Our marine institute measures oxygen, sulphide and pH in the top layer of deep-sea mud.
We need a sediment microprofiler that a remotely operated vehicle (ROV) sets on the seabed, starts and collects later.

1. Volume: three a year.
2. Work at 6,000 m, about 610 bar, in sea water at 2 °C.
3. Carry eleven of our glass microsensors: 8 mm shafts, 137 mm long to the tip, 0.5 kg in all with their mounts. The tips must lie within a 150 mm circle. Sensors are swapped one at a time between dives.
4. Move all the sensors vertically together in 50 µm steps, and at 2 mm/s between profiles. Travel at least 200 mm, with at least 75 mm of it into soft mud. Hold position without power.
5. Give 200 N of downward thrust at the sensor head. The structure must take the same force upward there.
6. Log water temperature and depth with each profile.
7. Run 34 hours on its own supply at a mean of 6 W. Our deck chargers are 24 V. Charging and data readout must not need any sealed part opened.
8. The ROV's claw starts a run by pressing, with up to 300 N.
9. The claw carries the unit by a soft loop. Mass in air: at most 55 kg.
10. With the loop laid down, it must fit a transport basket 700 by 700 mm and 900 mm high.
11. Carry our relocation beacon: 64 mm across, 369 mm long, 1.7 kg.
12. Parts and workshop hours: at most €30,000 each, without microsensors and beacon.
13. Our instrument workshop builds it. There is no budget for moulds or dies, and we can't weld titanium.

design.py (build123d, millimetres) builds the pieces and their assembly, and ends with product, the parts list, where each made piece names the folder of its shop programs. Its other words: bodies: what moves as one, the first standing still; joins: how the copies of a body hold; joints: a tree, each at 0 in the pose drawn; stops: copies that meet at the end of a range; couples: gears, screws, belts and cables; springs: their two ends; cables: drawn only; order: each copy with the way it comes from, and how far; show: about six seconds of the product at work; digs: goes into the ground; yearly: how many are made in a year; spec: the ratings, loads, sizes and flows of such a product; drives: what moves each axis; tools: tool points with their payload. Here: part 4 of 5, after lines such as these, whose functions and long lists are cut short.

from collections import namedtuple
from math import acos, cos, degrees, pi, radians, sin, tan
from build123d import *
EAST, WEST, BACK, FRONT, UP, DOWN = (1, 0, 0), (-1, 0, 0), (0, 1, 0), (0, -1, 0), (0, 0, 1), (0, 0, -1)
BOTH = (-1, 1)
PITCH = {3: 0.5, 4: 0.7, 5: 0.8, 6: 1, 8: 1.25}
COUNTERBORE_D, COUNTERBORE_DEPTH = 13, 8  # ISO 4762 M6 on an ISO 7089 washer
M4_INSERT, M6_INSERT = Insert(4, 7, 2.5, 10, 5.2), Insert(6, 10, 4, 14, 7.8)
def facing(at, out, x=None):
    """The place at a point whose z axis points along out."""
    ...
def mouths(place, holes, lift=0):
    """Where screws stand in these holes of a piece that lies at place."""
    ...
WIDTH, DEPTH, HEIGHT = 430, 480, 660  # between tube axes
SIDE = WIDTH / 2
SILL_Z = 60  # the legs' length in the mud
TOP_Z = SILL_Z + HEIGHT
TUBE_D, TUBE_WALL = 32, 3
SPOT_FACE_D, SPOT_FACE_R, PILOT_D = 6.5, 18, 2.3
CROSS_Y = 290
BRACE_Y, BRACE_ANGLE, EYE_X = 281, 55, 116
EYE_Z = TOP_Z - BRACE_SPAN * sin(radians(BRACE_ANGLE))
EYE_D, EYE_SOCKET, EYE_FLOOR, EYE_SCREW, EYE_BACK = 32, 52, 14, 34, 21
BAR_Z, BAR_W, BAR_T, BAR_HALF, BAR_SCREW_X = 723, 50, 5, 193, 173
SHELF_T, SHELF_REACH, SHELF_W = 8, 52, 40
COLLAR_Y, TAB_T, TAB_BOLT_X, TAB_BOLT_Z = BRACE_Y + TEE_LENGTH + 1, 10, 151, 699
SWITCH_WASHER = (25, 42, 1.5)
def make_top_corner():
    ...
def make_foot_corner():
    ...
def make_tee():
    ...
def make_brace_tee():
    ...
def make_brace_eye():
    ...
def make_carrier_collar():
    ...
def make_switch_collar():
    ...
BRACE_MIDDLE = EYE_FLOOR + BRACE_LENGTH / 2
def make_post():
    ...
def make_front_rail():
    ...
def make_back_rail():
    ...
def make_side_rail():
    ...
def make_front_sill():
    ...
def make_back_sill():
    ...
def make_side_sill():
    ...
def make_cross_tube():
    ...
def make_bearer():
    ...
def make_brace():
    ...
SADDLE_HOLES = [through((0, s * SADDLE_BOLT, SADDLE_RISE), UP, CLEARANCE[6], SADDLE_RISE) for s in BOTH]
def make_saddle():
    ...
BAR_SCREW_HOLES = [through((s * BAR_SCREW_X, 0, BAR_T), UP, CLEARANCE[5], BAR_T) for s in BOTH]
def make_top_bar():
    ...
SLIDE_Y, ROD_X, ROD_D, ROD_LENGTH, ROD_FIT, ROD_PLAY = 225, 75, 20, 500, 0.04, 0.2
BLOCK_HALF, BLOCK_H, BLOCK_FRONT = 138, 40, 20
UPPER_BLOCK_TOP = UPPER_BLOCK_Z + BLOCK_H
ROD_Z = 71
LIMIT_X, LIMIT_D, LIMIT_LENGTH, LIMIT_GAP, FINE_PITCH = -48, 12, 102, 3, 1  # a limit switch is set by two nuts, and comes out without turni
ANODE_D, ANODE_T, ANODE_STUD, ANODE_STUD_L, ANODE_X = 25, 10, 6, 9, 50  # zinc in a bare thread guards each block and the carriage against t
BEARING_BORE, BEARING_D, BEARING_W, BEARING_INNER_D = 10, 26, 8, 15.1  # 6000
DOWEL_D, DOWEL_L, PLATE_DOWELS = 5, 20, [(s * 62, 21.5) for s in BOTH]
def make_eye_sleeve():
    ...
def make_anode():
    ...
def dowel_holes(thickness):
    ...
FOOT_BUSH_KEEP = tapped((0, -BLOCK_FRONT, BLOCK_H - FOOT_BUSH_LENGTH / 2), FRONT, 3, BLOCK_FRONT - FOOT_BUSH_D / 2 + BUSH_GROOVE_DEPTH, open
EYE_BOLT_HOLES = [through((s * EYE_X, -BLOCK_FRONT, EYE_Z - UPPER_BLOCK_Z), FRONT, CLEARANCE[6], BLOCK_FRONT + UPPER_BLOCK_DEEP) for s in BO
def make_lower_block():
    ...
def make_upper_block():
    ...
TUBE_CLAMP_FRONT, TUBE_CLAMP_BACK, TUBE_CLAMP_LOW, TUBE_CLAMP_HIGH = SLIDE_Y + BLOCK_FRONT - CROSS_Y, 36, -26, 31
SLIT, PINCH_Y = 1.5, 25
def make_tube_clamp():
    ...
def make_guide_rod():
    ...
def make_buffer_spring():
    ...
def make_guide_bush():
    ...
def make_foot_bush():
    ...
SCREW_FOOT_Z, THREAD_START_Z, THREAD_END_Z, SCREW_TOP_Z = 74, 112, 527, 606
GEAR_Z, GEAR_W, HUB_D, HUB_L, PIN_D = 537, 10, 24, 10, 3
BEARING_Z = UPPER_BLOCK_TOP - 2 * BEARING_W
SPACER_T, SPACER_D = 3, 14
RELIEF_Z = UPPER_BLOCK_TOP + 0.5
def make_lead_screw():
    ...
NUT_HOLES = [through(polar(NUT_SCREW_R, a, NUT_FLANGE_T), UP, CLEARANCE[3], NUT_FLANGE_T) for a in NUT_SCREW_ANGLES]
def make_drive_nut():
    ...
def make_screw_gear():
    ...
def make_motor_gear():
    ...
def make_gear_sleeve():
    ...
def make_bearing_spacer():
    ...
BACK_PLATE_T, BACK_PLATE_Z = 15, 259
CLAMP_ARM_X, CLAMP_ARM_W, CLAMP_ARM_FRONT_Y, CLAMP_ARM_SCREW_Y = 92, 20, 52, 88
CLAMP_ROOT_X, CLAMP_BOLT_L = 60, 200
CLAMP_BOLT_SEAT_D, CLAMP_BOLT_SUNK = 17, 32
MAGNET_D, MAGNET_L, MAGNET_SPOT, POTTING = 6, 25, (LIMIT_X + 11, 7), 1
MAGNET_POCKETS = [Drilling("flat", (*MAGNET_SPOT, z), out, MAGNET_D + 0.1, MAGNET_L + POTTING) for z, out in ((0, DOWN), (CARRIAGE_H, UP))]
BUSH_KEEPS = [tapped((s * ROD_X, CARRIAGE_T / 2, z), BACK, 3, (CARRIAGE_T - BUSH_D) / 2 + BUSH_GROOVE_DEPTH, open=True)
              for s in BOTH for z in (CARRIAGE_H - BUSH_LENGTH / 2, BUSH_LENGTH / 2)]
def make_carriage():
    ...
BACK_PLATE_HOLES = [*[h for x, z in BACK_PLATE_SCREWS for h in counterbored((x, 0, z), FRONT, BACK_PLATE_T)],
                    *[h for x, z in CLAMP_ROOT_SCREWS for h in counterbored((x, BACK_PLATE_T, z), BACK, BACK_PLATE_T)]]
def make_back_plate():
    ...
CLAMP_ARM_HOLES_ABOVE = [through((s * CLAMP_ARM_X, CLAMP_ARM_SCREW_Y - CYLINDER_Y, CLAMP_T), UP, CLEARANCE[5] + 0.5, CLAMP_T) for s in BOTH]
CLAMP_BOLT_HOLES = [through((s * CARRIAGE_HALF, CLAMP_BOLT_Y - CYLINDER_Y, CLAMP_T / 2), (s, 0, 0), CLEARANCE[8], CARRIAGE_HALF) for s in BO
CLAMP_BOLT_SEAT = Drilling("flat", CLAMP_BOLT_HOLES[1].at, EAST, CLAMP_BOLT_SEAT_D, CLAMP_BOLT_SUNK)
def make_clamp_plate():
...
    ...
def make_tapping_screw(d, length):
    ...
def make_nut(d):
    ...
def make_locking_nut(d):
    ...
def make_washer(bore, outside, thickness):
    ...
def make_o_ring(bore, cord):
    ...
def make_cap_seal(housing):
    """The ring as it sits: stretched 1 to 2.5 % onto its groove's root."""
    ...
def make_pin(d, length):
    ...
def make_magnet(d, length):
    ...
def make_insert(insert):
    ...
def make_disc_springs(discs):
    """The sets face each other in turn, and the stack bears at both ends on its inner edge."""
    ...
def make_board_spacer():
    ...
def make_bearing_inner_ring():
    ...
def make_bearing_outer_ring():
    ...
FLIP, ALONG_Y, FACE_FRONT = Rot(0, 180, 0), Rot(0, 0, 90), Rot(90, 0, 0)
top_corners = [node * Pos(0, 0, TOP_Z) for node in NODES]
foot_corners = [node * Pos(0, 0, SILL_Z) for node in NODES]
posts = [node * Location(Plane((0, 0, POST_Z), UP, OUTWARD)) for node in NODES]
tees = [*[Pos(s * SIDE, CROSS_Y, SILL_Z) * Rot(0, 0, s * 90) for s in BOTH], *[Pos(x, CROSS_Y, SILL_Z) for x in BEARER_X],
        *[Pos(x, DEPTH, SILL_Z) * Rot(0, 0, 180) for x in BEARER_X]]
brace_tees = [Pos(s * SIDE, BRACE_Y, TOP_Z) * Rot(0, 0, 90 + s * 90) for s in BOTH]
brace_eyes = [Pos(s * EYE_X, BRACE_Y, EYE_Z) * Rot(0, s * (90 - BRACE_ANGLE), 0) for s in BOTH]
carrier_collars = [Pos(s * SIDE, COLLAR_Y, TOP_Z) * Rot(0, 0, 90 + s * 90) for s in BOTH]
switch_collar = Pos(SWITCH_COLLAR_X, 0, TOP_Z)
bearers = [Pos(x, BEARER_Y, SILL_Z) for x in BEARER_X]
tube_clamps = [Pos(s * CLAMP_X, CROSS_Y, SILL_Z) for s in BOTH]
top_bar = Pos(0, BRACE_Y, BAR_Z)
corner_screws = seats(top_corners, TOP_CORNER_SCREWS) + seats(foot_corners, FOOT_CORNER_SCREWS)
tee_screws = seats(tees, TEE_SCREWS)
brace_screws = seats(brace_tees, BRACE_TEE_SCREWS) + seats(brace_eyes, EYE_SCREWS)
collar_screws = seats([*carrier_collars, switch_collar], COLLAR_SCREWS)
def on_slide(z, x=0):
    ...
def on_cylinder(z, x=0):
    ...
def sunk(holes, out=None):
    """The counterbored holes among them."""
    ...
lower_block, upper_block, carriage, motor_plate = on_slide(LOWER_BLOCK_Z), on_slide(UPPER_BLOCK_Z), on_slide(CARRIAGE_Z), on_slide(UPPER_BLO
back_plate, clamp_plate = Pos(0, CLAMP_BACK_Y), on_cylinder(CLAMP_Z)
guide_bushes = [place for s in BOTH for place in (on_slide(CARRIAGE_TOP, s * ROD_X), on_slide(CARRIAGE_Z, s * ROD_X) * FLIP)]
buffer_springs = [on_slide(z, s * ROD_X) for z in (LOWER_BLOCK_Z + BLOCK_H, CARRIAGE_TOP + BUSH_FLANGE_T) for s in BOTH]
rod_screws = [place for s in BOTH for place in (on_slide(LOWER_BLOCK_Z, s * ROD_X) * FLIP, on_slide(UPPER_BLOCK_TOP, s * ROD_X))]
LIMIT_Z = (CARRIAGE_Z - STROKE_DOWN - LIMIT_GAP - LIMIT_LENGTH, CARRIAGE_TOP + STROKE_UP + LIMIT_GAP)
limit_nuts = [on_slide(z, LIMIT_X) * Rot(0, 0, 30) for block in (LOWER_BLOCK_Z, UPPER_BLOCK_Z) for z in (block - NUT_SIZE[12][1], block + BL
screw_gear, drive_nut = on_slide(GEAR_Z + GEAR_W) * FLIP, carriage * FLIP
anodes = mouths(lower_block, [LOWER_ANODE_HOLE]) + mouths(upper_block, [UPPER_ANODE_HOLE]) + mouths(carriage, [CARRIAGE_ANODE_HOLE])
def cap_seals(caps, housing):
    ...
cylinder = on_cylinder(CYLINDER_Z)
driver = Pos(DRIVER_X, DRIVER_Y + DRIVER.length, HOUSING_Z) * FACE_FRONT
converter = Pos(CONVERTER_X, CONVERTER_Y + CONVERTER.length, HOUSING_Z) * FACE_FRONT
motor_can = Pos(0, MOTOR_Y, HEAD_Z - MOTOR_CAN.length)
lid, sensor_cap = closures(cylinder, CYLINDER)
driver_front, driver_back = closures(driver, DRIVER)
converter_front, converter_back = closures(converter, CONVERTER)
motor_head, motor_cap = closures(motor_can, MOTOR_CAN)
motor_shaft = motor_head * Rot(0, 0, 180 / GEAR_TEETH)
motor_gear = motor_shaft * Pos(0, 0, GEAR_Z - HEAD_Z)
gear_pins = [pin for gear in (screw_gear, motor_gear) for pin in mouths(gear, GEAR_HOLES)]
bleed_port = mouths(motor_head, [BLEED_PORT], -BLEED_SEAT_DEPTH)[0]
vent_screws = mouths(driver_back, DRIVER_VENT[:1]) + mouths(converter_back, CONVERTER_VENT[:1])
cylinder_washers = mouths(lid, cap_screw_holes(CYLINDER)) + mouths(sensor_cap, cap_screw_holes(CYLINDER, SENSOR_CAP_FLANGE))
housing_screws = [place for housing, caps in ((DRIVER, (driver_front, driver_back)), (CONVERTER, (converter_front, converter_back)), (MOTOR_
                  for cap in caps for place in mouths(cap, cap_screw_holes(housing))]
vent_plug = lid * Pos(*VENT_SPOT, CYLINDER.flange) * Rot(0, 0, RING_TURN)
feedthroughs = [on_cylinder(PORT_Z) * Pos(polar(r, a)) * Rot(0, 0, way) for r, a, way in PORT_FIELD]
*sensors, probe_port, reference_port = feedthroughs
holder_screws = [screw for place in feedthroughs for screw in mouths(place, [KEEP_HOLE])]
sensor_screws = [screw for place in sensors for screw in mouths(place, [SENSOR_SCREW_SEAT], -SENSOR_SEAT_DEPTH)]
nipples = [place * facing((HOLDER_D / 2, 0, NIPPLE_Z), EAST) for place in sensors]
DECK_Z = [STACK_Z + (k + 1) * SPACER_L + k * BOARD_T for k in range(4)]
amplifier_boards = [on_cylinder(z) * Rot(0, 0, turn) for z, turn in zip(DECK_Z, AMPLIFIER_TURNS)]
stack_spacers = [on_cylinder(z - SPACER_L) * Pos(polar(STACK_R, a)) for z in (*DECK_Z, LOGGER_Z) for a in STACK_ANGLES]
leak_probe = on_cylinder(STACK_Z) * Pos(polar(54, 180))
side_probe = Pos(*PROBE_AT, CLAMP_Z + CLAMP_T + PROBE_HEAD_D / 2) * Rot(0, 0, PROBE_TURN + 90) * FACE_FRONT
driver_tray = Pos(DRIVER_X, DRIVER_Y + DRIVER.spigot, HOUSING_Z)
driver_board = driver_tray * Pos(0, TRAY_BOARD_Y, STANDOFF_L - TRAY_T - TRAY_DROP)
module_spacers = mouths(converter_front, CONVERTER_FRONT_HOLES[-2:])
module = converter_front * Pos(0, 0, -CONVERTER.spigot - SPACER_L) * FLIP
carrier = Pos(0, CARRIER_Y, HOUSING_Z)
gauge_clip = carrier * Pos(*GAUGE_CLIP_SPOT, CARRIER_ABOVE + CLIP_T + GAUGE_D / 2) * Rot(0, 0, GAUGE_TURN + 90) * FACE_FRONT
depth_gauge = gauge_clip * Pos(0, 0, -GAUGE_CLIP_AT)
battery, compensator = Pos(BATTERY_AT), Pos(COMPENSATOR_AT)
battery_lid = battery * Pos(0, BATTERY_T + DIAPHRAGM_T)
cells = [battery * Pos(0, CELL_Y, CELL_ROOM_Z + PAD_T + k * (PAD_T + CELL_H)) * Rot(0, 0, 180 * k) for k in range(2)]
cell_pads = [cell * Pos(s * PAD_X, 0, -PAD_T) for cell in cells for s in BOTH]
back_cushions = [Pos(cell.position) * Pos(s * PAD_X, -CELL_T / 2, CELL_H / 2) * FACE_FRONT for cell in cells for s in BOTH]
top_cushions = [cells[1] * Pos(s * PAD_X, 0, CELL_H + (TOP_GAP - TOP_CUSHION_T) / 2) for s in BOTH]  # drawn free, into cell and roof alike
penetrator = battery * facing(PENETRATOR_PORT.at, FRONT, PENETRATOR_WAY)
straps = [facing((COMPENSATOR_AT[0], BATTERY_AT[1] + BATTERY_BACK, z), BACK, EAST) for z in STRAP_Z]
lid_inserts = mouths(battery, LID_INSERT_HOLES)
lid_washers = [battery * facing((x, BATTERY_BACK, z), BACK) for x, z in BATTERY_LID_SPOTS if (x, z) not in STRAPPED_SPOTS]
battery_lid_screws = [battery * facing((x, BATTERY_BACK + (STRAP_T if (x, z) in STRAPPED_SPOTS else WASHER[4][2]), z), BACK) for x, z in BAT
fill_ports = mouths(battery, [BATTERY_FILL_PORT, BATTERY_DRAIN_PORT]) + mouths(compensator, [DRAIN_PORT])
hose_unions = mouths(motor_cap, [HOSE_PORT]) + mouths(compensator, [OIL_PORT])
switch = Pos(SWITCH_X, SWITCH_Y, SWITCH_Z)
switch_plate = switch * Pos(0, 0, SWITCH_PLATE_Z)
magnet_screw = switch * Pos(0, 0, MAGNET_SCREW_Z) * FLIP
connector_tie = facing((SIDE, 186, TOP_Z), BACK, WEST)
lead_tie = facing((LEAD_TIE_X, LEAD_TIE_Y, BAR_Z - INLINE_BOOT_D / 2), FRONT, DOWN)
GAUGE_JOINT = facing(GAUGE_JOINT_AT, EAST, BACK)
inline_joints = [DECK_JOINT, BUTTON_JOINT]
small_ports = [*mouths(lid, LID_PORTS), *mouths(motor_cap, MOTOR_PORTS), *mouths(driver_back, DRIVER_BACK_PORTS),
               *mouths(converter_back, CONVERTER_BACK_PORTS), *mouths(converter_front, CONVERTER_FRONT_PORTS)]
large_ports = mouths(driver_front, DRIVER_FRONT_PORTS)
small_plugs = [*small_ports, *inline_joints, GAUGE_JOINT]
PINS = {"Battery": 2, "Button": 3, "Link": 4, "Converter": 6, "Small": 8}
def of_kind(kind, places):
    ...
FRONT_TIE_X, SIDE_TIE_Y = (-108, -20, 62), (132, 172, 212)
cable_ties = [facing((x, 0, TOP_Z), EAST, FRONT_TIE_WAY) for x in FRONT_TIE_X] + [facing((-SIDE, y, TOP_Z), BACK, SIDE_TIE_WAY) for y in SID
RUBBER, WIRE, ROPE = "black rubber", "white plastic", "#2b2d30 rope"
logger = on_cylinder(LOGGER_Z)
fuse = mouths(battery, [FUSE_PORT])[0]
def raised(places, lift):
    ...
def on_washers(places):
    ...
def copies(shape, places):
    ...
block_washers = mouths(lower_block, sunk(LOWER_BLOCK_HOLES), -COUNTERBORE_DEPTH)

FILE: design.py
back_plate_washers = mouths(back_plate, sunk(BACK_PLATE_HOLES, FRONT), -COUNTERBORE_DEPTH)
clamp_root_washers = mouths(back_plate, sunk(BACK_PLATE_HOLES, BACK), -COUNTERBORE_DEPTH)
arm_washers, clamp_washer = mouths(clamp_plate, CLAMP_ARM_HOLES_ABOVE), mouths(clamp_plate, CLAMP_BOLT_HOLES)[0]
clamp_seat = mouths(clamp_plate, [CLAMP_BOLT_SEAT], -CLAMP_BOLT_SUNK)[0]
eye_washers = mouths(upper_block, EYE_BOLT_HOLES) + [facing((s * EYE_X, BRACE_Y + EYE_BACK, EYE_Z), BACK) for s in BOTH]
pinch_washers = [place * Pos(0, PINCH_Y, TUBE_CLAMP_HIGH) for place in tube_clamps]
pillar_washers = [place * FLIP for place in mouths(motor_head, PILLAR_FOOT_HOLES, -MOTOR_CAN.flange)] + mouths(motor_plate, PILLAR_TOP_HOLES)
motor_washers = mouths(motor_head, MOTOR_SCREW_HOLES)
saddles = [place * turn for turn in (Pos(), FLIP) for place in bearers]
saddle_washers = [bolt for place in saddles[2:] for bolt in mouths(place, SADDLE_HOLES)]
strap_screws = [screw for place in straps for screw in mouths(place, STRAP_HOLES[:2])]
standoffs = mouths(driver_tray, TRAY_BOARD_HOLES, -TRAY_T)
chassis_screws = mouths(driver_tray, TRAY_FLANGE_HOLES) + raised(module_spacers, SPACER_L + MODULE_BASE_T) + mouths(logger, STACK_HOLES)
bar_screws = mouths(top_bar, BAR_SCREW_HOLES)
tab_washers = mouths(carrier, CARRIER_TAB_HOLES, TAB_T)
SEAL_MIDDLE = SEAL_RECESS_DEPTH / 2

if __name__ == "__main__":
    tapping_screw, m6_washer = make_tapping_screw(2.9, 9.5), make_washer(*WASHER[6])
    m3_screw, m4_screw, m6_screw = make_cap_screw(3, 16), make_cap_screw(4, 20), make_cap_screw(6, 20)
    small_bulkhead, small_plug = make_bulkhead(SMALL), make_plug(SMALL)
    assembly = Compound(children=[
        *copies(make_post(), posts),  # Post
        *copies(make_top_corner(), top_corners),  # Top corner
        *copies(make_foot_corner(), foot_corners),  # Foot corner
        Pos(0, 0, TOP_Z) * make_front_rail(),  # Front rail-1
        Pos(0, DEPTH, TOP_Z) * make_back_rail(),  # Back rail-1
        *copies(make_side_rail(), [Pos(s * SIDE, DEPTH / 2, TOP_Z) * ALONG_Y for s in BOTH]),  # Side rail
        Pos(0, 0, SILL_Z) * make_front_sill(),  # Front sill-1
        Pos(0, DEPTH, SILL_Z) * make_back_sill(),  # Back sill-1
        *copies(make_side_sill(), [Pos(s * SIDE, DEPTH / 2, SILL_Z) * ALONG_Y for s in BOTH]),  # Side sill
        Pos(0, CROSS_Y, SILL_Z) * make_cross_tube(),  # Cross tube-1
        *copies(make_bearer(), [place * ALONG_Y for place in bearers]),  # Bearer
        *copies(make_tee(), tees),  # Tee
        *copies(make_brace_tee(), brace_tees),  # Brace tee
        *copies(make_brace(), [place * Pos(0, 0, BRACE_MIDDLE) * Rot(0, -90, 0) for place in brace_eyes]),  # Brace
        *copies(make_brace_eye(), brace_eyes),  # Brace eye
        *copies(make_eye_sleeve(), [place * facing((0, EYE_BACK, 0), FRONT) for place in brace_eyes]),  # Eye sleeve
        *copies(make_carrier_collar(), carrier_collars),  # Carrier collar
        switch_collar * make_switch_collar(),  # Switch collar-1
        *copies(tapping_screw, corner_screws),  # Corner screw
        *copies(tapping_screw, tee_screws),  # Tee screw
        *copies(tapping_screw, brace_screws),  # Brace screw
        *copies(tapping_screw, collar_screws),  # Collar screw
        *copies(make_cap_screw(5, 35), raised(brace_tees, SPOT_FACE_R)),  # Brace tee screw
        top_bar * make_top_bar(),  # Top bar-1
        *copies(make_button_screw(5, 20), bar_screws),  # Bar screw
        *copies(make_locking_nut(5), [place * FLIP for place in raised(bar_screws, -BAR_T - SHELF_T)]),  # Bar nut

        *copies(make_tube_clamp(), tube_clamps),  # Tube clamp
        *copies(m6_washer, pinch_washers),  # Pinch washer
        *copies(make_hexagon_bolt(6, 50), on_washers(pinch_washers)),  # Pinch bolt
        lower_block * make_lower_block(),  # Lower block-1
        upper_block * make_upper_block(),  # Upper block-1
        *copies(m6_washer, block_washers),  # Block washer
        *copies(make_cap_screw(6, 50), on_washers(block_washers)),  # Block screw
        *copies(make_hexagon_bolt(6, 130), on_washers(eye_washers[2:])),  # Eye bolt
        *copies(make_washer(*WIDE_WASHER), eye_washers),  # Eye washer
        *copies(make_locking_nut(6), on_washers(eye_washers[:2])),  # Eye nut
        *copies(make_guide_rod(), [on_slide(ROD_Z, s * ROD_X) for s in BOTH]),  # Guide rod
        *copies(make_countersunk_screw(8, 40), rod_screws),  # Rod screw
        *copies(make_buffer_spring(), buffer_springs),  # Buffer spring
        lower_block * Pos(0, 0, BLOCK_H) * make_foot_bush(),  # Foot bush-1
        mouths(lower_block, [FOOT_BUSH_KEEP], 12 - FOOT_BUSH_KEEP.depth)[0] * make_set_screw(3, 12),  # Foot bush screw-1
        *copies(make_limit_switch(), [on_slide(z, LIMIT_X) for z in LIMIT_Z]),  # Limit switch
        *copies(make_nut(12), limit_nuts),  # Limit nut
        *copies(make_anode(), anodes),  # Anode
        on_slide(0) * make_lead_screw(),  # Lead screw-1
        screw_gear * make_screw_gear(),  # Screw gear-1
        *copies(make_pin(PIN_D + 0.08, HUB_D), raised(gear_pins, -HUB_D)),  # Gear pin
        on_slide(GEAR_Z + GEAR_W) * make_gear_sleeve(),  # Gear sleeve-1
        *copies(make_bearing_inner_ring(), [on_slide(BEARING_Z + k * BEARING_W) for k in range(2)]),  # Bearing inner ring
        *copies(make_bearing_outer_ring(), [on_slide(BEARING_Z + k * BEARING_W) for k in range(2)]),  # Bearing outer ring
        on_slide(UPPER_BLOCK_TOP) * make_bearing_spacer(),  # Bearing spacer-1
        *copies(make_nut(10), [on_slide(UPPER_BLOCK_TOP + SPACER_T + k * NUT_SIZE[10][1]) for k in range(2)]),  # Locknut

        motor_plate * make_motor_plate(),  # Motor plate-1
        *copies(make_cap_screw(5, 20), mouths(motor_plate, MOTOR_PLATE_SCREW_HOLES)),  # Plate screw
        *copies(make_pin(DOWEL_D, DOWEL_L), mouths(motor_plate, dowel_holes(MOTOR_PLATE_T), -DOWEL_L)),  # Plate dowel
        *copies(make_pillar(), mouths(motor_head, PILLAR_FOOT_HOLES)),  # Pillar
        *copies(m6_washer, pillar_washers),  # Pillar washer
        *copies(m6_screw, on_washers(pillar_washers)),  # Pillar screw
        motor_head * make_motor_head(),  # Motor head-1
        motor_can * make_motor_can(),  # Motor can-1
        motor_cap * make_motor_cap(),  # Motor cap-1
        *copies(make_cap_seal(MOTOR_CAN), cap_seals((motor_head, motor_cap), MOTOR_CAN)),  # Motor can seal
        motor_head * make_gearmotor(),  # Gearmotor-1
        motor_shaft * make_gearmotor_shaft(),  # Gearmotor shaft-1
        *copies(make_washer(*WASHER[3]), motor_washers),  # Motor washer
        *copies(m3_screw, raised(motor_washers, WASHER[3][2])),  # Motor screw
        motor_head * Pos(0, 0, MOTOR_CAN.flange - LIP_SEAL_T) * make_lip_seal(),  # Lip seal-1
        motor_gear * make_motor_gear(),  # Motor gear-1
        bleed_port * make_washer(*WASHER[5]),  # Bleed washer-1
        bleed_port * Pos(0, 0, WASHER[5][2]) * make_button_screw(5, 10),  # Bleed screw-1
        mouths(motor_cap, [FILL_PORT])[0] * make_fill_valve(),  # Fill valve-1
        *copies(make_hose_union(), hose_unions),  # Hose union
        *copies(make_washer(*WASHER[5]), fill_ports),  # Fill washer
        *copies(make_button_screw(5, 12), raised(fill_ports, WASHER[5][2])),  # Fill plug

        carriage * make_carriage(),  # Carriage-1
        *copies(make_guide_bush(), guide_bushes),  # Guide bush
        *copies(make_magnet(MAGNET_D, MAGNET_L), mouths(carriage, MAGNET_POCKETS, -MAGNET_L - POTTING)),  # Limit magnet
        *copies(make_set_screw(3, 5), mouths(carriage, BUSH_KEEPS)),  # Bush screw
        drive_nut * make_drive_nut(),  # Drive nut-1
        *copies(make_cap_screw(3, 12), mouths(drive_nut, NUT_HOLES)),  # Nut screw
        back_plate * make_back_plate(),  # Back plate-1
        *copies(m6_washer, back_plate_washers),  # Back plate washer
        *copies(m6_screw, on_washers(back_plate_washers)),  # Back plate screw
        clamp_plate * make_clamp_plate(),  # Clamp plate-1
        *copies(make_clamp_arm(), [on_cylinder(BACK_PLATE_Z, s * CLAMP_ARM_X) for s in BOTH]),  # Clamp arm
        *copies(m6_washer, clamp_root_washers),  # Clamp root washer
        *copies(make_cap_screw(6, 25), on_washers(clamp_root_washers)),  # Clamp root screw
        *copies(make_washer(*WASHER[5]), arm_washers),  # Arm washer
        *copies(make_cap_screw(5, 40), raised(arm_washers, WASHER[5][2])),  # Arm screw
        clamp_seat * Pos(0, 0, WASHER[8][2]) * make_disc_springs(CLAMP_DISCS),  # Clamp disc springs-1
        clamp_seat * Pos(0, 0, WASHER[8][2] + CLAMP_DISCS.fitted) * make_cap_screw(8, CLAMP_BOLT_L),  # Clamp bolt-1
        *copies(make_washer(*WASHER[8]), [clamp_washer, clamp_seat]),  # Clamp washer
        clamp_washer * Pos(0, 0, WASHER[8][2]) * make_locking_nut(8),  # Clamp nut-1

        cylinder * make_cylinder(),  # Cylinder-1
        lid * make_lid(),  # Lid-1
        sensor_cap * make_sensor_cap(),  # Sensor cap-1
        *copies(make_cap_seal(CYLINDER), cap_seals((lid, sensor_cap), CYLINDER)),  # Cylinder seal
        *copies(make_washer(*WASHER[4]), cylinder_washers),  # Isolating washer
        *copies(m4_screw, raised(cylinder_washers, WASHER[4][2])),  # Cylinder screw
        vent_plug * make_vent_plug(),  # Vent plug-1
        vent_plug * make_vent_grip(),  # Vent grip-1
        vent_plug * Pos(0, 0, -SEAL_MIDDLE) * make_o_ring(8, 1.5),  # Vent seal-1
        vent_plug * Pos(0, 0, VENT_EYE_Z) * Rot(90 - RING_TILT, 0, 0) * Pos(0, -RING_R, 0) * make_pull_ring(),  # Pull ring-1
        *copies(make_feedthrough(), feedthroughs),  # Feedthrough
        *copies(make_o_ring(12, 1.5), raised(feedthroughs, SEAL_MIDDLE)),  # Feedthrough seal
        *copies(make_holder(), sensors),  # Holder
        *copies(make_o_ring(7.5, 1.5), raised(sensors, HOLDER_SEAL_Z)),  # Holder seal
        *copies(make_o_ring(7.5, 1.5), raised(feedthroughs, STUB_SEAL_Z)),  # Holder top seal
        *copies(make_set_screw(3, 4), holder_screws),  # Holder screw
        *copies(make_nipple(), nipples),  # Nipple
        *copies(make_bulb(), raised(nipples, NIPPLE_COLLAR)),  # Bulb
        *copies(make_o_ring(9, 1.5), raised(nipples, NIPPLE_COLLAR + BULB_RING_AT)),  # Bulb ring
        *copies(make_microsensor(), sensors),  # Microsensor
        *copies(make_sensor_screw(), sensor_screws),  # Sensor screw
        probe_port * make_probe_plug(),  # Probe plug-1
        reference_port * make_reference_electrode(),  # Reference electrode-1
        side_probe * make_side_probe(),  # Side probe-1
        side_probe * Pos(0, 0, TAPE_AT) * make_probe_tape(),  # Probe tape-1
        on_cylinder(CYLINDER_TAPE_Z) * Rot(0, 0, CYLINDER_TAPE_BEARING) * make_cylinder_tape(),  # Cylinder tape-1
        *copies(make_board_spacer(), stack_spacers + module_spacers),  # Board spacer
        *copies(make_amplifier_board(), amplifier_boards),  # Amplifier board
        on_cylinder(DECK_Z[3]) * make_shield_plate(),  # Shield plate-1
        on_cylinder(DECK_Z[3] + SHIELD_T) * disc(36, 12),  # Desiccant-1
        logger * make_logger_board(),  # Logger board-1
        leak_probe * disc(10, LEAK_PROBE_H),  # Leak probe-1
        *copies(make_cap_screw(3, 8), chassis_screws),  # Chassis screw

        carrier * make_upper_carrier(),  # Upper carrier-1
        carrier * make_lower_carrier(),  # Lower carrier-1
        *copies(make_hexagon_bolt(6, 65, flange=14), mouths(carrier, CARRIER_SCREW_HOLES)),  # Carrier screw
        *copies(m6_washer, tab_washers),  # Tab washer
        *copies(make_cap_screw(6, 25), on_washers(tab_washers)),  # Tab screw
        driver * make_driver_tube(),  # Driver tube-1
        driver_front * make_driver_front_cap(),  # Driver front cap-1
        driver_back * make_driver_back_cap(),  # Driver back cap-1
        *copies(make_cap_seal(DRIVER), cap_seals((driver_front, driver_back), DRIVER)),  # Driver seal
        driver_tray * make_driver_tray(),  # Driver tray-1
        *copies(make_washer(3, STANDOFF_D, STANDOFF_L), standoffs),  # Tray standoff
        driver_board * make_driver_board(),  # Driver board-1
        *copies(make_cap_screw(3, 8), raised(standoffs, STANDOFF_L + BOARD_T)),  # Driver board screw
        converter * make_converter_tube(),  # Converter tube-1
        converter_front * make_converter_front_cap(),  # Converter front cap-1
        converter_back * make_converter_back_cap(),  # Converter back cap-1
        *copies(make_cap_seal(CONVERTER), cap_seals((converter_front, converter_back), CONVERTER)),  # Converter seal
        module * make_converter(),  # Converter-1
        *copies(m3_screw, housing_screws),  # Housing screw
        *copies(make_vent_screw(), vent_screws),  # Vent screw
        *copies(make_o_ring(VENT_SCREW, 1.5), raised(vent_screws, -SEAL_MIDDLE)),  # Vent screw seal
        depth_gauge * make_depth_gauge(),  # Depth gauge-1
        gauge_clip * make_gauge_clip(),  # Gauge clip-1
        carrier * Pos(*CLIP_SCREW_SPOT, CARRIER_ABOVE + 2 * CLIP_T) * make_button_screw(4, 12),  # Clip screw-1

        *copies(small_bulkhead, of_kind("Small", small_ports)),  # Small bulkhead
        *copies(small_bulkhead, of_kind("Battery", small_ports)),  # Battery bulkhead
        *copies(small_bulkhead, of_kind("Button", small_ports)),  # Button bulkhead
        *copies(small_bulkhead, of_kind("Link", small_ports)),  # Link bulkhead
        *copies(small_bulkhead, of_kind("Converter", small_ports)),  # Converter bulkhead
        *copies(make_o_ring(SMALL.seal, 1.5), raised(small_ports, SEAL_MIDDLE)),  # Small bulkhead seal
        *copies(small_plug, of_kind("Small", small_plugs)),  # Small plug
        *copies(small_plug, of_kind("Battery", small_plugs)),  # Battery plug
        *copies(small_plug, of_kind("Button", small_plugs)),  # Button plug
        *copies(small_plug, of_kind("Link", small_plugs)),  # Link plug
        *copies(small_plug, of_kind("Converter", small_plugs)),  # Converter plug
        *copies(small_plug, of_kind("Gauge", small_plugs)),  # Gauge plug
        *copies(make_locking_sleeve(SMALL), small_plugs),  # Small sleeve
        *copies(make_bulkhead(LARGE), large_ports),  # Large bulkhead
        *copies(make_o_ring(LARGE.seal, 1.5), raised(large_ports, SEAL_MIDDLE)),  # Large bulkhead seal
        *copies(make_plug(LARGE), large_ports),  # Large plug
        *copies(make_locking_sleeve(LARGE), large_ports),  # Large sleeve
        *copies(make_inline_socket(), inline_joints),  # Inline socket
        *copies(make_inline_nut(), inline_joints),  # Inline nut
        GAUGE_JOINT * make_inline_socket(),  # Gauge socket-1
        GAUGE_JOINT * make_inline_nut(),  # Gauge nut-1

        *copies(make_saddle(), saddles),  # Saddle
        *copies(m6_washer, saddle_washers),  # Saddle washer
        *copies(make_disc_springs(SADDLE_DISCS), on_washers(saddle_washers)),  # Saddle disc springs
        *copies(make_hexagon_bolt(6, 60), raised(on_washers(saddle_washers), SADDLE_DISCS.fitted)),  # Saddle bolt
        battery * make_battery_box(),  # Battery box-1
        *copies(make_insert(M6_INSERT), mouths(battery, FOOT_INSERT_HOLES)),  # Saddle insert
        *copies(make_insert(M4_INSERT), lid_inserts),  # Lid insert
        *copies(make_cell(), cells),  # Cell
        *copies(make_cell_pad(), cell_pads),  # Cell pad
        *copies(make_back_cushion(), back_cushions),  # Back cushion
        *copies(make_top_cushion(), top_cushions),  # Top cushion
        cells[0] * Pos(PULL_STRAP_X, 0) * make_pull_strap(),  # Pull strap-1
        fuse * make_fuse(),  # Fuse-1

        mouths(battery, [RELIEF_PORT])[0] * make_relief_valve(),  # Relief valve-1
        penetrator * make_penetrator(),  # Penetrator-1
        battery * Pos(0, BATTERY_T) * make_diaphragm(),  # Diaphragm-1
        battery_lid * make_battery_lid(),  # Battery lid-1
        *copies(make_washer(*LID_SLEEVE), lid_inserts),  # Lid sleeve
        *copies(make_washer(*WASHER[4]), lid_washers),  # Lid washer
        *copies(m4_screw, battery_lid_screws),  # Battery lid screw
        Pos(*BATTERY_AT[:2], BATTERY_BAND_Z) * make_battery_band(),  # Battery band-1
        Pos(*BATTERY_AT[:2], BATTERY_TIE_Z) * make_battery_tie(),  # Battery tie-1
        compensator * make_compensator_box(),  # Compensator box-1
        compensator * Pos(0, 0, COMPENSATOR_H) * make_compensator_lid(),  # Compensator lid-1
        *copies(make_countersunk_screw(4, 20), [compensator * Pos(x, y, COMPENSATOR_H + COMPENSATOR_LID_T) for x, y in COMPENSATOR_SCREWS]),  # Compensator screw
        compensator * Pos(0, 0, BLADDER_FLOOR) * make_bladder(),  # Bladder-1
        compensator * Pos(0, 0, PISTON_Z + BLADDER_BOSS_H) * make_fill_valve(),  # Bladder valve-1
        compensator * FLIP * make_washer(*BANJO_WASHER),  # Banjo washer-1
        compensator * FLIP * Pos(0, 0, BANJO_WASHER[2]) * make_banjo_bolt(),  # Banjo bolt-1
        compensator * Pos(0, 0, PISTON_Z) * make_compensator_piston(),  # Compensator piston-1
        compensator * Pos(0, 0, PISTON_Z + PISTON_T) * make_compensator_spring(),  # Compensator spring-1
        *copies(make_compensator_strap(), straps),  # Compensator strap
        *copies(make_cap_screw(4, 12), strap_screws),  # Strap screw

        switch_plate * make_switch_plate(),  # Switch plate-1
        *copies(tapping_screw, mouths(switch_plate, SWITCH_PLATE_SCREW_HOLES)),  # Switch plate screw
        switch * FLIP * make_washer(*SWITCH_WASHER),  # Switch washer-1
        switch * make_switch_body(),  # Switch body-1
        switch * make_plunger(),  # Plunger-1
        switch * Pos(0, 0, SPRING_FLOOR) * make_button_spring(),  # Button spring-1
        switch * Pos(0, 0, MAGNET_SCREW_Z) * make_washer(*WASHER[4]),  # Stop washer-1
        magnet_screw * Pos(0, 0, MAGNET_HEAD_H - BUTTON_MAGNET_POCKET.depth) * make_magnet(BUTTON_MAGNET_D, BUTTON_MAGNET_L),  # Button magnet-1
        magnet_screw * make_magnet_screw(),  # Magnet screw-1
        switch * make_switch_boot(),  # Switch boot-1
        switch * make_reed_switch(),  # Reed switch-1

        BEACON_PLACE * make_beacon(),  # Beacon-1
        BEACON_PLACE * make_beacon_net(),  # Beacon net-1
        *copies(make_tape(BEACON_D + 2 * (NET_T - NET_STRETCH), BEACON_TAPE_W), [BEACON_PLACE * Pos(0, 0, z) for z in BEACON_TAPE_AT]),  # Beacon tape
        Pos(-SIDE, DEPTH, BEACON_TIE_Z) * Rot(0, 0, BEACON_BEARING) * make_beacon_tie(),  # Beacon tie-1
        Pos(-SIDE, DEPTH, BEACON_BAND_Z[0]) * Rot(0, 0, BEACON_BEARING) * make_lower_beacon_band(),  # Lower beacon band-1
        Pos(-SIDE, DEPTH, BEACON_BAND_Z[1]) * Rot(0, 0, BEACON_BEARING) * make_upper_beacon_band(),  # Upper beacon band-1
        Pos(-SIDE, DEPTH, POST_TAPE_Z) * make_tape(TUBE_D, POST_TAPE_W),  # Post tape-1
        *copies(make_cable_tie(), cable_ties[:-1]),  # Cable tie
        cable_ties[-1] * make_cable_tie(),  # Rail tie-1
        connector_tie * make_connector_tie(),  # Connector tie-1
        lead_tie * make_lead_tie(),  # Lead tie-1
        GAUGE_JOINT * make_gauge_tie(),  # Gauge tie-1
    ])

# ---------------------------------------------------------------- product


def named(piece, first, last=None):
    """The names of copies 1 to first, or first to last."""
    return [f"{piece}-{k}" for k in (range(first, last + 1) if last else range(1, first + 1))]


def one(*pieces):
    return [f"{piece}-1" for piece in pieces]


def made(material, finish, *pieces, **more):
    return {piece: {"folder": piece.lower().replace(" ", "_"), "material": material, "finish": finish, **more} for piece in pieces}


def standard(name, *pieces, finish="stainless steel"):
    return {piece: {"bought": name, "finish": finish} for piece in pieces}


def unit(name, material, finish, grams, **more):
    return {"bought": name, "material": material, "finish": finish, "grams": grams, **more}


def thread(male, d, pitch, z0, z1, x=0, y=0):
    return {"male": male, "d": d, "pitch": pitch, "from": [x, y, z0], "to": [x, y, z1]}


def threads_of(holes):
    return [{"male": False, "d": h.thread[0], "pitch": h.thread[1], "from": list(h.at), "to": list(Vector(h.at) - Vector(h.out) * h.thread[2])} for h in holes]


def put(names, way, travel):
    return {"put": [names] if isinstance(names, str) else names, "from": [round(v, 4) for v in way], "travel": travel}


def each(piece, places, travel, numbers=None):
    """Steps that bring the copies in along their own axes, all of one direction together."""
    ways = {}
    for k in numbers or range(1, len(places) + 1):
        ways.setdefault(tuple(round(v, 4) + 0 for v in places[k - 1].z_axis.direction), []).append(f"{piece}-{k}")
    return [put(names, way, travel) for way, names in ways.items()]


def group(name, *steps):
    return {"group": name, "steps": [s for step in steps for s in (step if isinstance(step, list) else [step])]}


def first(*names):
    return {"put": list(names)}


def laid_on(names, how):
    return {"put": names, "in_place": how}


def axis_of(place):
    return tuple(place.z_axis.direction)


def connector_pieces(size, label, grams, kinds):
    """A bulkhead and a plug for each count of pins; the sleeve suits them all."""
    lock = (size.body, 1.5, HEXAGON_H + 1, MATING_Z - 1)
    result = {f"{list(kinds)[-1]} sleeve": unit(f"locking sleeve for a connector, {label}", "acetal (POM)", RED, grams // 3, threads=[thread(False, *lock)])}
    for name, pins in kinds.items():
        result[f"{name} bulkhead"] = unit(f"wet-mateable bulkhead connector, {pins} pins, {label}, 700 bar", "titanium grade 2", "titanium", grams,
                                          threads=[thread(True, size.stud, size.pitch, 0, -STUD_LENGTH), thread(True, *lock)])
        result[f"{name} plug"] = unit(f"wet-mateable cable plug, {pins} pins, {label}, moulded on its cable", "rubber CR", RUBBER, grams // 2)
    return result


BLACK, RED, YELLOW, STEEL, TITANIUM = "#15171a plastic", "#e8262d plastic", "#ecdf3c plastic", "stainless steel 316", "titanium grade 5"
ACETAL, ALUMINIUM = "acetal (POM)", "aluminium 6061-T6"
GEARMOTOR = "geared DC motor 36 mm, 24 V 15 W, 100:1, 40 rpm, 1.5 N m at 0.55 A, shaft 8 x 35 with a cross hole, with a magnetic encoder"
GAUGE_SOCKET = "wet-mateable in-line socket, 5 pins, 5 A, with its locking nut"
BEARING = "hybrid ball bearing 6000 for sea water, 10 x 26 x 8, open, rings of X30CrMoN15-1, silicon nitride balls, PEEK cage"

pieces = {
    **made("phenolic laminate", YELLOW, "Post", "Front rail", "Back rail", "Side rail", "Front sill", "Back sill", "Side sill", "Cross tube", "Bearer", "Brace"),
    **made("PA12", BLACK, "Top corner", "Foot corner", "Tee", "Brace tee", "Brace eye", "Carrier collar", "Switch collar", "Saddle"),
    **made(ACETAL, BLACK, "Tube clamp", "Back plate", "Clamp arm", "Upper carrier", "Lower carrier", "Motor can",
           "Motor cap", "Compensator box", "Compensator lid", "Battery lid"),
    **made(ALUMINIUM, "black anodised", "Lower block", "Upper block", "Motor head"),
    **made("PVC", "#22262b plastic", "Clamp plate"),
    **made(ACETAL, "#e6e6dc plastic", "Guide bush", "Foot bush", "Drive nut", "Motor gear", "Compensator piston"),
    **made("PVC", "#e6e6dc plastic", "Vent grip"),
    **made(TITANIUM, "titanium", "Vent plug", stock=TITANIUM_STOCK,
           threads=[thread(True, VENT_THREAD, PITCH[VENT_THREAD], -SEAL_NECK - VENT_RELIEF, VENT_END),
                    thread(True, VENT_STUD, PITCH[VENT_STUD], VENT_COLLAR + VENT_RELIEF, VENT_STUD_END)]),
    **made(ALUMINIUM, "aluminium", "Top bar", "Motor plate", "Carriage", "Pillar"),
    **made("aluminium 5052-H32", "aluminium", "Shield plate", "Driver tray"),
    **made(STEEL, "stainless steel", "Guide rod", "Screw gear", "Gear sleeve", "Bearing spacer", "Switch plate", "Plunger", "Compensator strap", "Eye sleeve"),
    **made(STEEL, "stainless steel", "Magnet screw", threads=[thread(True, MAGNET_SCREW_D, PITCH[MAGNET_SCREW_D], -MAGNET_SCREW_RELIEF, -MAGNET_SCREW_L)]),
    **made(STEEL, "stainless steel", "Switch body", threads=[thread(True, SWITCH_STEM_D, SWITCH_STEM_PITCH, -3, SWITCH_STEM_END)]),
    **made("PVC", BLACK, "Switch boot", threads=threads_of([BOOT_THREAD])),
    **made("stainless steel 304", "stainless steel", "Buffer spring", "Button spring", "Compensator spring"),
    **made(TITANIUM, "stainless steel", "Cylinder", "Lid", "Sensor cap", stock=TITANIUM_STOCK),
    **made(TITANIUM, "black paint", "Driver tube", "Driver front cap", "Driver back cap", "Converter tube", "Converter front cap", "Converter back cap",
           stock=TITANIUM_STOCK),
    **made("acrylic", "clear", "Holder", "Nipple"),
    **made("HDPE", BLACK, "Battery box"),
    **made("rubber NBR", RUBBER, "Diaphragm", "Cell pad"),
    **made("foam", "#3a3d42 rubber", "Back cushion", "Top cushion"),
    **made("FR4", "green plastic", "Amplifier board", "Logger board", "Driver board"),

    # Screws, nuts and washers are A4. Screws in metal go in with locking compound, set screws have a nylon patch, and the two locknuts are jammed.
    **standard("TAPPING 2.9x9.5", "Corner screw", "Tee screw", "Brace screw", "Collar screw", "Switch plate screw"),
    **standard("ISO4762 M3x8", "Chassis screw", "Driver board screw"), **standard("ISO4762 M3x12", "Nut screw"),
    **standard("ISO4762 M3x16", "Housing screw", "Motor screw"), **standard("ISO4762 M4x12", "Strap screw"), **standard("ISO4762 M4x20", "Cylinder screw", "Battery lid screw"),
    **standard("ISO7089 M4", "Lid washer", "Stop washer"), **standard("ISO4762 M5x20", "Plate screw"),
    **standard("ISO4762 M5x40", "Arm screw"), **standard("ISO4762 M6x20", "Pillar screw", "Back plate screw"), **standard("ISO4762 M6x25", "Clamp root screw", "Tab screw"),
    **standard("ISO4762 M6x50", "Block screw"), **standard("ISO4017 M6x50", "Pinch bolt"),
    **standard("ISO4017 M6x60", "Saddle bolt"), **standard("ISO4017 M6x130", "Eye bolt"), **standard("ISO7380 M4x12", "Clip screw"), **standard("ISO7380 M5x12", "Fill plug"),
    **standard("ISO7380 M5x20", "Bar screw"), **standard("ISO10642 M4x20", "Compensator screw"), **standard("ISO10642 M8x40", "Rod screw"),
    **standard("ISO4026 M3x4", "Holder screw"), **standard("ISO4026 M3x5", "Bush screw"), **standard("ISO4026 M3x12", "Foot bush screw"),
    **standard(f"ISO4762 M8x{CLAMP_BOLT_L}", "Clamp bolt"), **standard(f"STANDOFF M3x{STANDOFF_L}", "Tray standoff"),
    **standard(f"ISO2338 {DOWEL_D}x{DOWEL_L}", "Plate dowel"), **standard("ISO7380 M5x10", "Bleed screw"),
    **standard("ISO7040 M5", "Bar nut"), **standard("ISO7040 M6", "Eye nut"), **standard("ISO7040 M8", "Clamp nut"), **standard("ISO4035 M10x1", "Locknut"),
    **standard("ISO4035 M12x1", "Limit nut"), **standard("ISO7089 M5", "Arm washer"), **standard("ISO7089 M8", "Clamp washer"),
    **standard("ISO7089 M6", "Pinch washer", "Block washer", "Pillar washer", "Back plate washer", "Clamp root washer", "Tab washer", "Saddle washer"),
    # The nylon washers of motor, plugs and banjo bolt seal oil that is at sea pressure.
    **standard("NYLON M3", "Motor washer", finish=WIRE), **standard("NYLON M5", "Fill washer", "Bleed washer", finish=WIRE),
    **standard("NYLON M10", "Banjo washer", finish=WIRE), **standard("NYLON M4", "Isolating washer", finish=WIRE),
    **standard(f"MAGNET {MAGNET_D}x{MAGNET_L}", "Limit magnet"), **standard(f"MAGNET {BUTTON_MAGNET_D}x{BUTTON_MAGNET_L}", "Button magnet"),
    **{piece: {"bought": f"ORING {size}", "material": "rubber NBR", "finish": RUBBER, "stock": CAP_SEAL_STOCK} for piece, size in (
        ("Cylinder seal", "119x3.5"), ("Driver seal", "57x2.5"), ("Converter seal", "39x2.5"))},
    **{piece: {"bought": f"ORING {size}", "material": "rubber NBR", "finish": RUBBER} for piece, size in (
        ("Motor can seal", "43x2.5"), ("Vent seal", "8x1.5"), ("Vent screw seal", "5x1.5"),
        ("Feedthrough seal", "12x1.5"), ("Holder seal", "7.5x1.5"), ("Holder top seal", "7.5x1.5"), ("Bulb ring", "9x1.5"),
        ("Small bulkhead seal", f"{SMALL.seal}x1.5"), ("Large bulkhead seal", f"{LARGE.seal}x1.5"))},

    "Brace tee screw": unit("DIN 912 cap screw M5x35, threaded to the head, A4", STEEL, "stainless steel", 6, threads=[thread(True, 5, PITCH[5], 0, -35)]),
    "Gear pin": unit("ISO 8750 coiled spring pin 3 x 24, A4", STEEL, "stainless steel", 1),
    "Eye washer": unit("ISO 7093 wide washer M6, A4", STEEL, "stainless steel", 3),
    "Switch washer": unit("shim washer 25 x 42 x 1.5, A4", STEEL, "stainless steel", 11),
    "Lid sleeve": unit("spacer sleeve 4.3 x 6 x 12, A4", STEEL, "stainless steel", 1.3),
    **{piece: unit(f"self-tapping threaded insert for plastics M{i.size}, {i.d} x {i.length}, A4", STEEL, "stainless steel", grams,
                   threads=[thread(True, i.d, -i.pitch, 0, -i.length), thread(False, i.size, PITCH[i.size], 0, -i.length)])
       for piece, i, grams in (("Lid insert", M4_INSERT, 1.4), ("Saddle insert", M6_INSERT, 4))},
    "Clamp disc springs": unit("12 disc springs DIN 2093 A 16 (16 x 8.2 x 0.9), stainless, in six nested pairs, free length 12.9", STEEL, "stainless steel", 13),
    "Saddle disc springs": unit("2 disc springs DIN 2093 A 12.5 (12.5 x 6.2 x 0.7), stainless, rim to rim, free length 2", STEEL, "stainless steel", 1),
    "Lead screw": unit("rolled trapezoidal lead screw Tr14x3 7e, A4, 532 long, lead error 0.05 in 300, with machined ends: two 10 h7 journals, M10 x 1, cross hole 3",
                       STEEL, "stainless steel", 470, threads=[thread(True, BEARING_BORE, FINE_PITCH, RELIEF_Z + 2, SCREW_TOP_Z)]),
    "Banjo bolt": unit("banjo bolt M10 x 1 x 23, form of DIN 7643, A4", STEEL, "stainless steel", 17, threads=[thread(True, BANJO_D, FINE_PITCH, BANJO_THREAD_Z, -BANJO_L)]),
    "Bladder valve": unit("self-closing push-to-bleed valve M5 with its sealing ring", STEEL, "stainless steel", 6, threads=[thread(True, 5, PITCH[5], 0, -HOSE_UNION_STUD)]),
    "Sensor screw": unit("polyamide bleed screw M3 x 5 with a slotted thread and an O-ring under its head", "PA6", "clear", 0.1,
                         threads=[thread(True, 3, PITCH[3], 0, -SENSOR_SCREW_L)]),
    "Bearing inner ring": unit(BEARING, STEEL, "stainless steel", 6), "Bearing outer ring": unit(BEARING, STEEL, "stainless steel", 12),
    "Anode": unit("zinc anode 25 x 10 with a cast-in M6 stud", "zinc", "zinc", 35, threads=[thread(True, ANODE_STUD, PITCH[ANODE_STUD], 0, -ANODE_STUD_L)]),
    "Vent screw": unit("titanium vent screw M5 x 10 with a slotted thread, 700 bar", "titanium grade 2", "titanium", 2,
                       threads=[thread(True, VENT_SCREW, PITCH[VENT_SCREW], -SEAL_NECK, -VENT_SCREW_L)]),
    "Fill valve": unit("filling nipple M5 with a check valve and its sealing ring", STEEL, "stainless steel", 6, threads=[thread(True, 5, PITCH[5], 0, -HOSE_UNION_STUD)]),
    "Relief valve": unit("relief valve 7/16-20 UNF for oil-filled housings, opening at 0.1 bar, with its seal", "PVC", BLACK, 8,
                         threads=[thread(True, SMALL.stud, SMALL.pitch, 0, -BATTERY_ROOF)]),
    "Carrier screw": unit("DIN 6921 flange bolt M6x65, A4", STEEL, "stainless steel", 17, threads=[thread(True, 6, PITCH[6], 0, -65)]),
    "Gearmotor": unit(GEARMOTOR, STEEL, "steel", 420, threads=threads_of(MOTOR_THREADS)),
    "Gearmotor shaft": unit(GEARMOTOR, STEEL, "steel", 20),
    "Lip seal": unit("shaft seal 8 x 16 x 5, NBR", "rubber NBR", RUBBER, 2),
    "Hose union": unit("hose union M5 with its cap nut and sealing ring, for hose 4 x 7", STEEL, "stainless steel", 7, threads=[thread(True, 5, PITCH[5], 0, -HOSE_UNION_STUD)]),
    "Limit switch": unit("potted magnetic limit switch M12 x 1, 700 bar, normally closed, 30 V 0.5 A", "PVC", BLACK, 22, threads=[thread(True, LIMIT_D, FINE_PITCH, 0, LIMIT_LENGTH)]),
    "Pull ring": unit("silicone cord 7 mm, closed to a ring", "silicone", "#dfe3e6 rubber", 4),
    "Feedthrough": unit("PEEK sensor feedthrough M12 x 1 with a plug-in stub and a gilded triaxial pin, 700 bar", "PPS-GF40", "#c9b98f plastic", 6,  # PEEK, taken as PPS
                        threads=[thread(True, PORT_D, FINE_PITCH, SEAL_NECK, FEED_STUD)]),
    "Bulb": unit("silicone pipette teat 2 ml", "silicone", "#d5e0e6 rubber", 2),
    "Microsensor": unit("glass microsensor, 8 mm shaft with a grooved plug end, tip 20 um (oxygen, sulphide, pH or redox)", "glass", "clear", 8),
    "Probe plug": unit("moulded plug-in cable end of the temperature probe", "PVC", BLACK, 6, threads=threads_of([KEEP_HOLE])),
    "Reference electrode": unit("solid Ag/AgCl sea-water reference electrode, plug-in, 700 bar", "PVC", BLACK, 10, threads=threads_of([KEEP_HOLE])),
    "Side probe": unit("Pt1000 temperature probe in a steel sheath, potted, 700 bar", STEEL, "stainless steel", 40),
    "Probe tape": unit("cloth tape", "fabric", "#4a4f55 plastic", 1, flexible=True),
    "Board spacer": unit("hexagon spacer M3 x 20, male and female", "brass C360", "nickel", 4, threads=[thread(True, 3, PITCH[3], 0, -6), thread(False, 3, PITCH[3], SPACER_L, SPACER_L - 8)]),
    "Desiccant": unit("silica gel canister 36 x 12", "PC", WIRE, 10),
    "Leak probe": unit("two-electrode leak probe 10 x 8", "PVC", "blue plastic", 1),
    "Converter": unit("isolated DC-DC converter 24 V to 12 V, 6 W, chassis mount", "PBT-GF30", BLACK, 40),
    "Depth gauge": unit("pressure transmitter 700 bar, 12 V, RS-485, with nose cone", "PVC", BLACK, 120),
    "Gauge clip": unit("P-clip 24 mm", "PA6", BLACK, 3),
    **connector_pieces(SMALL, "5 A, 7/16-20 UNF", 30, PINS), **connector_pieces(LARGE, "10 A, 5/8-18 UNF", 70, {"Large": 12}),
    "Inline socket": unit("wet-mateable in-line socket, 8 pins, 5 A, with its locking nut", "rubber CR", RUBBER, 14, threads=[thread(True, SMALL.body, 1.5, HEXAGON_H + 1, MATING_Z - 1)]),
    "Inline nut": unit("wet-mateable in-line socket, 8 pins, 5 A, with its locking nut", ACETAL, RED, 10),
    "Gauge socket": unit(GAUGE_SOCKET, "rubber CR", RUBBER, 14, threads=[thread(True, SMALL.body, 1.5, HEXAGON_H + 1, MATING_Z - 1)]),
    "Gauge nut": unit(GAUGE_SOCKET, ACETAL, RED, 10),
    "Gauge plug": unit("wet-mateable cable plug, 5 pins, 5 A, moulded on its cable", "rubber CR", RUBBER, 15),
    "Cell": unit("glass-mat lead-acid battery 12 V 18 Ah, topped up with oil for use under pressure", "ABS", "#3a3d42 plastic", 5600),
    "Fuse": unit("mini blade fuse 2 A in an oil-tight bulkhead holder 5/8-18 UNF, with screw cap and seals", "PA6", BLACK, 18,
                 threads=[thread(True, LARGE.stud, LARGE.pitch, 0, -BATTERY_ROOF)]),
    "Penetrator": unit("right-angle cable penetrator 7/16-20 UNF, 2 cores, 10 A, with its seal", "rubber CR", RUBBER, 35,
                       threads=[thread(True, SMALL.stud, SMALL.pitch, 0, CELL_ROOM_T - BATTERY_T)]),
    "Bladder": unit("nitrile compensation bellows 100 ml, with bonded steel ports M10 x 1 and M5", "rubber NBR", RUBBER, 40,
                    threads=[thread(False, BANJO_D, FINE_PITCH, 0, BLADDER_NECK_H), thread(False, 5, PITCH[5], BELLOWS_H + BLADDER_BOSS_H, BELLOWS_H)]),
    "Reed switch": unit("potted reed switch 10 mm, 700 bar, normally open, 30 V 0.5 A, closing at 3 mT", "PVC", BLACK, 20),
    "Beacon": unit("acoustic relocation beacon with its own battery, 6000 m", ALUMINIUM, BLACK, 1700),
    "Beacon net": unit("protective net sleeve", "LDPE", "#a9d98a plastic", 35, flexible=True),
    **{piece: unit(f"worm-drive band clamp {size}, A4", STEEL, "stainless steel", grams, flexible=True)
       for piece, size, grams in (("Battery band", "9 x 650", 60), ("Lower beacon band", "12 x 270", 30), ("Upper beacon band", "12 x 280", 30))},
    **{piece: unit(f"cable tie {size}", "PA6", finish, grams, flexible=True)
       for piece, size, finish, grams in (("Battery tie", "8 x 900", BLACK, 9), ("Cable tie", "4 x 150", WIRE, 1), ("Connector tie", "4 x 200", WIRE, 1),
                                          ("Lead tie", "4 x 100", WIRE, 0.5), ("Beacon tie", "5 x 300", BLACK, 2), ("Rail tie", "4 x 150", BLACK, 1),
                                          ("Gauge tie", "4 x 200", BLACK, 1))},
    "Pull strap": unit("polyester strap 16 x 0.25, welded to a loop", "PET", WIRE, 5, flexible=True),
    **{piece: unit("adhesive tape", "PVC", BLACK, 3, flexible=True) for piece in ("Post tape", "Cylinder tape", "Beacon tape")}}

SENSORS, PORTS = len(SENSOR_FIELD), len(PORT_FIELD)
moving_with_carriage = [
    *one("Carriage", "Drive nut", "Back plate", "Clamp plate", "Clamp bolt", "Clamp disc springs", "Clamp nut", "Cylinder", "Lid", "Sensor cap", "Vent plug", "Vent grip", "Vent seal",
         "Pull ring", "Probe plug", "Reference electrode", "Side probe", "Probe tape", "Cylinder tape", "Shield plate", "Desiccant", "Logger board", "Leak probe",
         "Small bulkhead", "Small bulkhead seal", "Small plug", "Small sleeve"),
    *[name for piece, count in (("Guide bush", 4), ("Limit magnet", 2), ("Nut screw", 4), ("Back plate screw", 4), ("Clamp arm", 2), ("Clamp root screw", 4), ("Arm washer", 2),
                                ("Back plate washer", 4), ("Clamp root washer", 4), ("Bush screw", 4), ("Holder top seal", PORTS), ("Holder screw", PORTS),
                                ("Arm screw", 2), ("Cylinder seal", 4), ("Isolating washer", 6), ("Cylinder screw", 6), ("Clamp washer", 2), ("Sensor screw", SENSORS),
                                ("Feedthrough", PORTS), ("Feedthrough seal", PORTS), ("Holder", SENSORS), ("Holder seal", SENSORS), ("Nipple", SENSORS),
                                ("Bulb", SENSORS), ("Bulb ring", SENSORS), ("Microsensor", SENSORS), ("Board spacer", len(stack_spacers)), ("Amplifier board", 3)) for name in named(piece, count)],
    *named("Chassis screw", 5, 8), *named("Buffer spring", 3, 4), "Anode-3"]

SOCKETS = {
    **{f"{level} corner-{k}": (f"Post-{k}", f"{end} {tube}-1", f"Side {tube}-{side}")
       for level, tube in (("Top", "rail"), ("Foot", "sill")) for k, (end, side) in enumerate((("Front", 1), ("Front", 2), ("Back", 2), ("Back", 1)), 1)},
    **{fitting: tubes for k in (1, 2) for fitting, tubes in (
        (f"Tee-{k}", (f"Side sill-{k}", "Cross tube-1")), (f"Tee-{k + 2}", ("Cross tube-1", f"Bearer-{k}")), (f"Tee-{k + 4}", ("Back sill-1", f"Bearer-{k}")),
        (f"Brace tee-{k}", (f"Side rail-{k}", f"Brace-{k}")), (f"Brace eye-{k}", (f"Brace-{k}",)), (f"Carrier collar-{k}", (f"Side rail-{k}",)))},
    "Switch collar-1": ("Front rail-1",)}

joins = [
    *[[fitting, tube, "glue"] for fitting, tubes in SOCKETS.items() for tube in tubes],
    *[[f"Tray standoff-{k}", "Driver tray-1", "press"] for k in range(1, 5)],
    *[[f"Guide bush-{k}", "Carriage-1", "press"] for k in range(1, 5)], ["Foot bush-1", "Lower block-1", "press"],
    *[[f"Limit magnet-{k}", "Carriage-1", "glue"] for k in (1, 2)],
    *[[f"Buffer spring-{k}", seat, "rests"] for k, seat in enumerate(("Lower block-1", "Lower block-1", "Guide bush-1", "Guide bush-3"), 1)],
    *[[f"Tube clamp-{k}", "Cross tube-1", "clamp"] for k in (1, 2)], ["Clamp plate-1", "Cylinder-1", "clamp"],
    *[[half, tube, "clamp"] for half in one("Upper carrier", "Lower carrier") for tube in one("Driver tube", "Converter tube")],
    *[[f"Gear pin-{k}", held, "press"] for k, pair in enumerate((("Lead screw", "Screw gear"), ("Gearmotor shaft", "Motor gear")), 1) for held in one(*pair)],
    *[join for k in (1, 2) for join in ([f"Plate dowel-{k}", "Upper block-1", "press"], [f"Eye sleeve-{k}", f"Brace eye-{k}", "glue"])],
    ["Lip seal-1", "Motor head-1", "press"], *[["Pull strap-1", cell, "tie"] for cell in named("Cell", 2)],
    ["Vent grip-1", "Vent plug-1", "glue"],
    ["Pull ring-1", "Vent grip-1", "tie"],
    *[join for k in range(1, SENSORS + 1) for join in ([f"Nipple-{k}", f"Holder-{k}", "glue"], [f"Bulb-{k}", f"Nipple-{k}", "press"], [f"Bulb ring-{k}", f"Bulb-{k}", "press"],
                                                       [f"Microsensor-{k}", f"Feedthrough-{k}", "press"])],
    ["Probe tape-1", "Clamp plate-1", "glue"], ["Probe tape-1", "Side probe-1", "glue"], ["Desiccant-1", "Shield plate-1", "glue"], ["Leak probe-1", "Sensor cap-1", "glue"],
    *[[f"{piece}-{k}", f"Cell-{(k + 1) // 2}", "glue"] for piece in ("Cell pad", "Back cushion") for k in range(1, 5)],
    *[[f"Cell pad-{k}", "Cell-1", "glue"] for k in (3, 4)], *[[cushion, "Cell-2", "glue"] for cushion in named("Top cushion", 2)],
    ["Button magnet-1", "Magnet screw-1", "glue"], ["Reed switch-1", "Switch boot-1", "glue"],
    ["Gauge clip-1", "Depth gauge-1", "clamp"], ["Battery band-1", "Battery box-1", "clamp"], ["Battery tie-1", "Battery box-1", "tie"], ["Battery tie-1", "Post-4", "tie"],
    ["Beacon net-1", "Beacon-1", "press"],  # what holds the beacon is the two bands, which squeeze the net onto it
    ["Beacon tie-1", "Post-4", "tie"], ["Beacon tie-1", "Beacon net-1", "tie"],
    *[[tape, "Beacon net-1", "press"] for tape in named("Beacon tape", 2)],  # the tape is stretched on and sticks to itself
    ["Post tape-1", "Post-4", "glue"], ["Cylinder tape-1", "Cylinder-1", "glue"],
    *[[band, held, "clamp"] for band in one("Lower beacon band", "Upper beacon band") for held in ("Post-4", "Beacon net-1")],
    *[[f"Cable tie-{k}", "Front rail-1" if k <= len(FRONT_TIE_X) else "Side rail-1", "tie"] for k in range(1, len(cable_ties))], ["Rail tie-1", "Side rail-1", "tie"],
    ["Connector tie-1", "Side rail-2", "tie"], ["Connector tie-1", f"Small sleeve-{len(small_ports) + len(inline_joints)}", "tie"],
    ["Lead tie-1", "Top bar-1", "tie"], ["Lead tie-1", "Inline socket-1", "tie"], ["Gauge tie-1", "Top bar-1", "tie"], ["Gauge tie-1", "Gauge nut-1", "tie"]]


def corner_screw_steps(corner, top, foot):
    numbers = [5 * (corner - 1) + k for k in top] + [20 + 3 * (corner - 1) + k for k in foot]
    return each("Corner screw", corner_screws, 15, numbers)


def leg(k):
    return group(f"leg {k}", first(f"Post-{k}"), put(f"Top corner-{k}", UP, 80), put(f"Foot corner-{k}", DOWN, 90), corner_screw_steps(k, [5], [3]))


def brace(k):
    way = axis_of(brace_eyes[k - 1])
    return group(f"brace {k}", first(f"Brace-{k}"), put(f"Brace tee-{k}", way, 90), put(f"Brace eye-{k}", -Vector(way), 50), put(f"Eye sleeve-{k}", BACK, 50),
                 each("Brace screw", brace_screws, 15, [k, k + 2]))
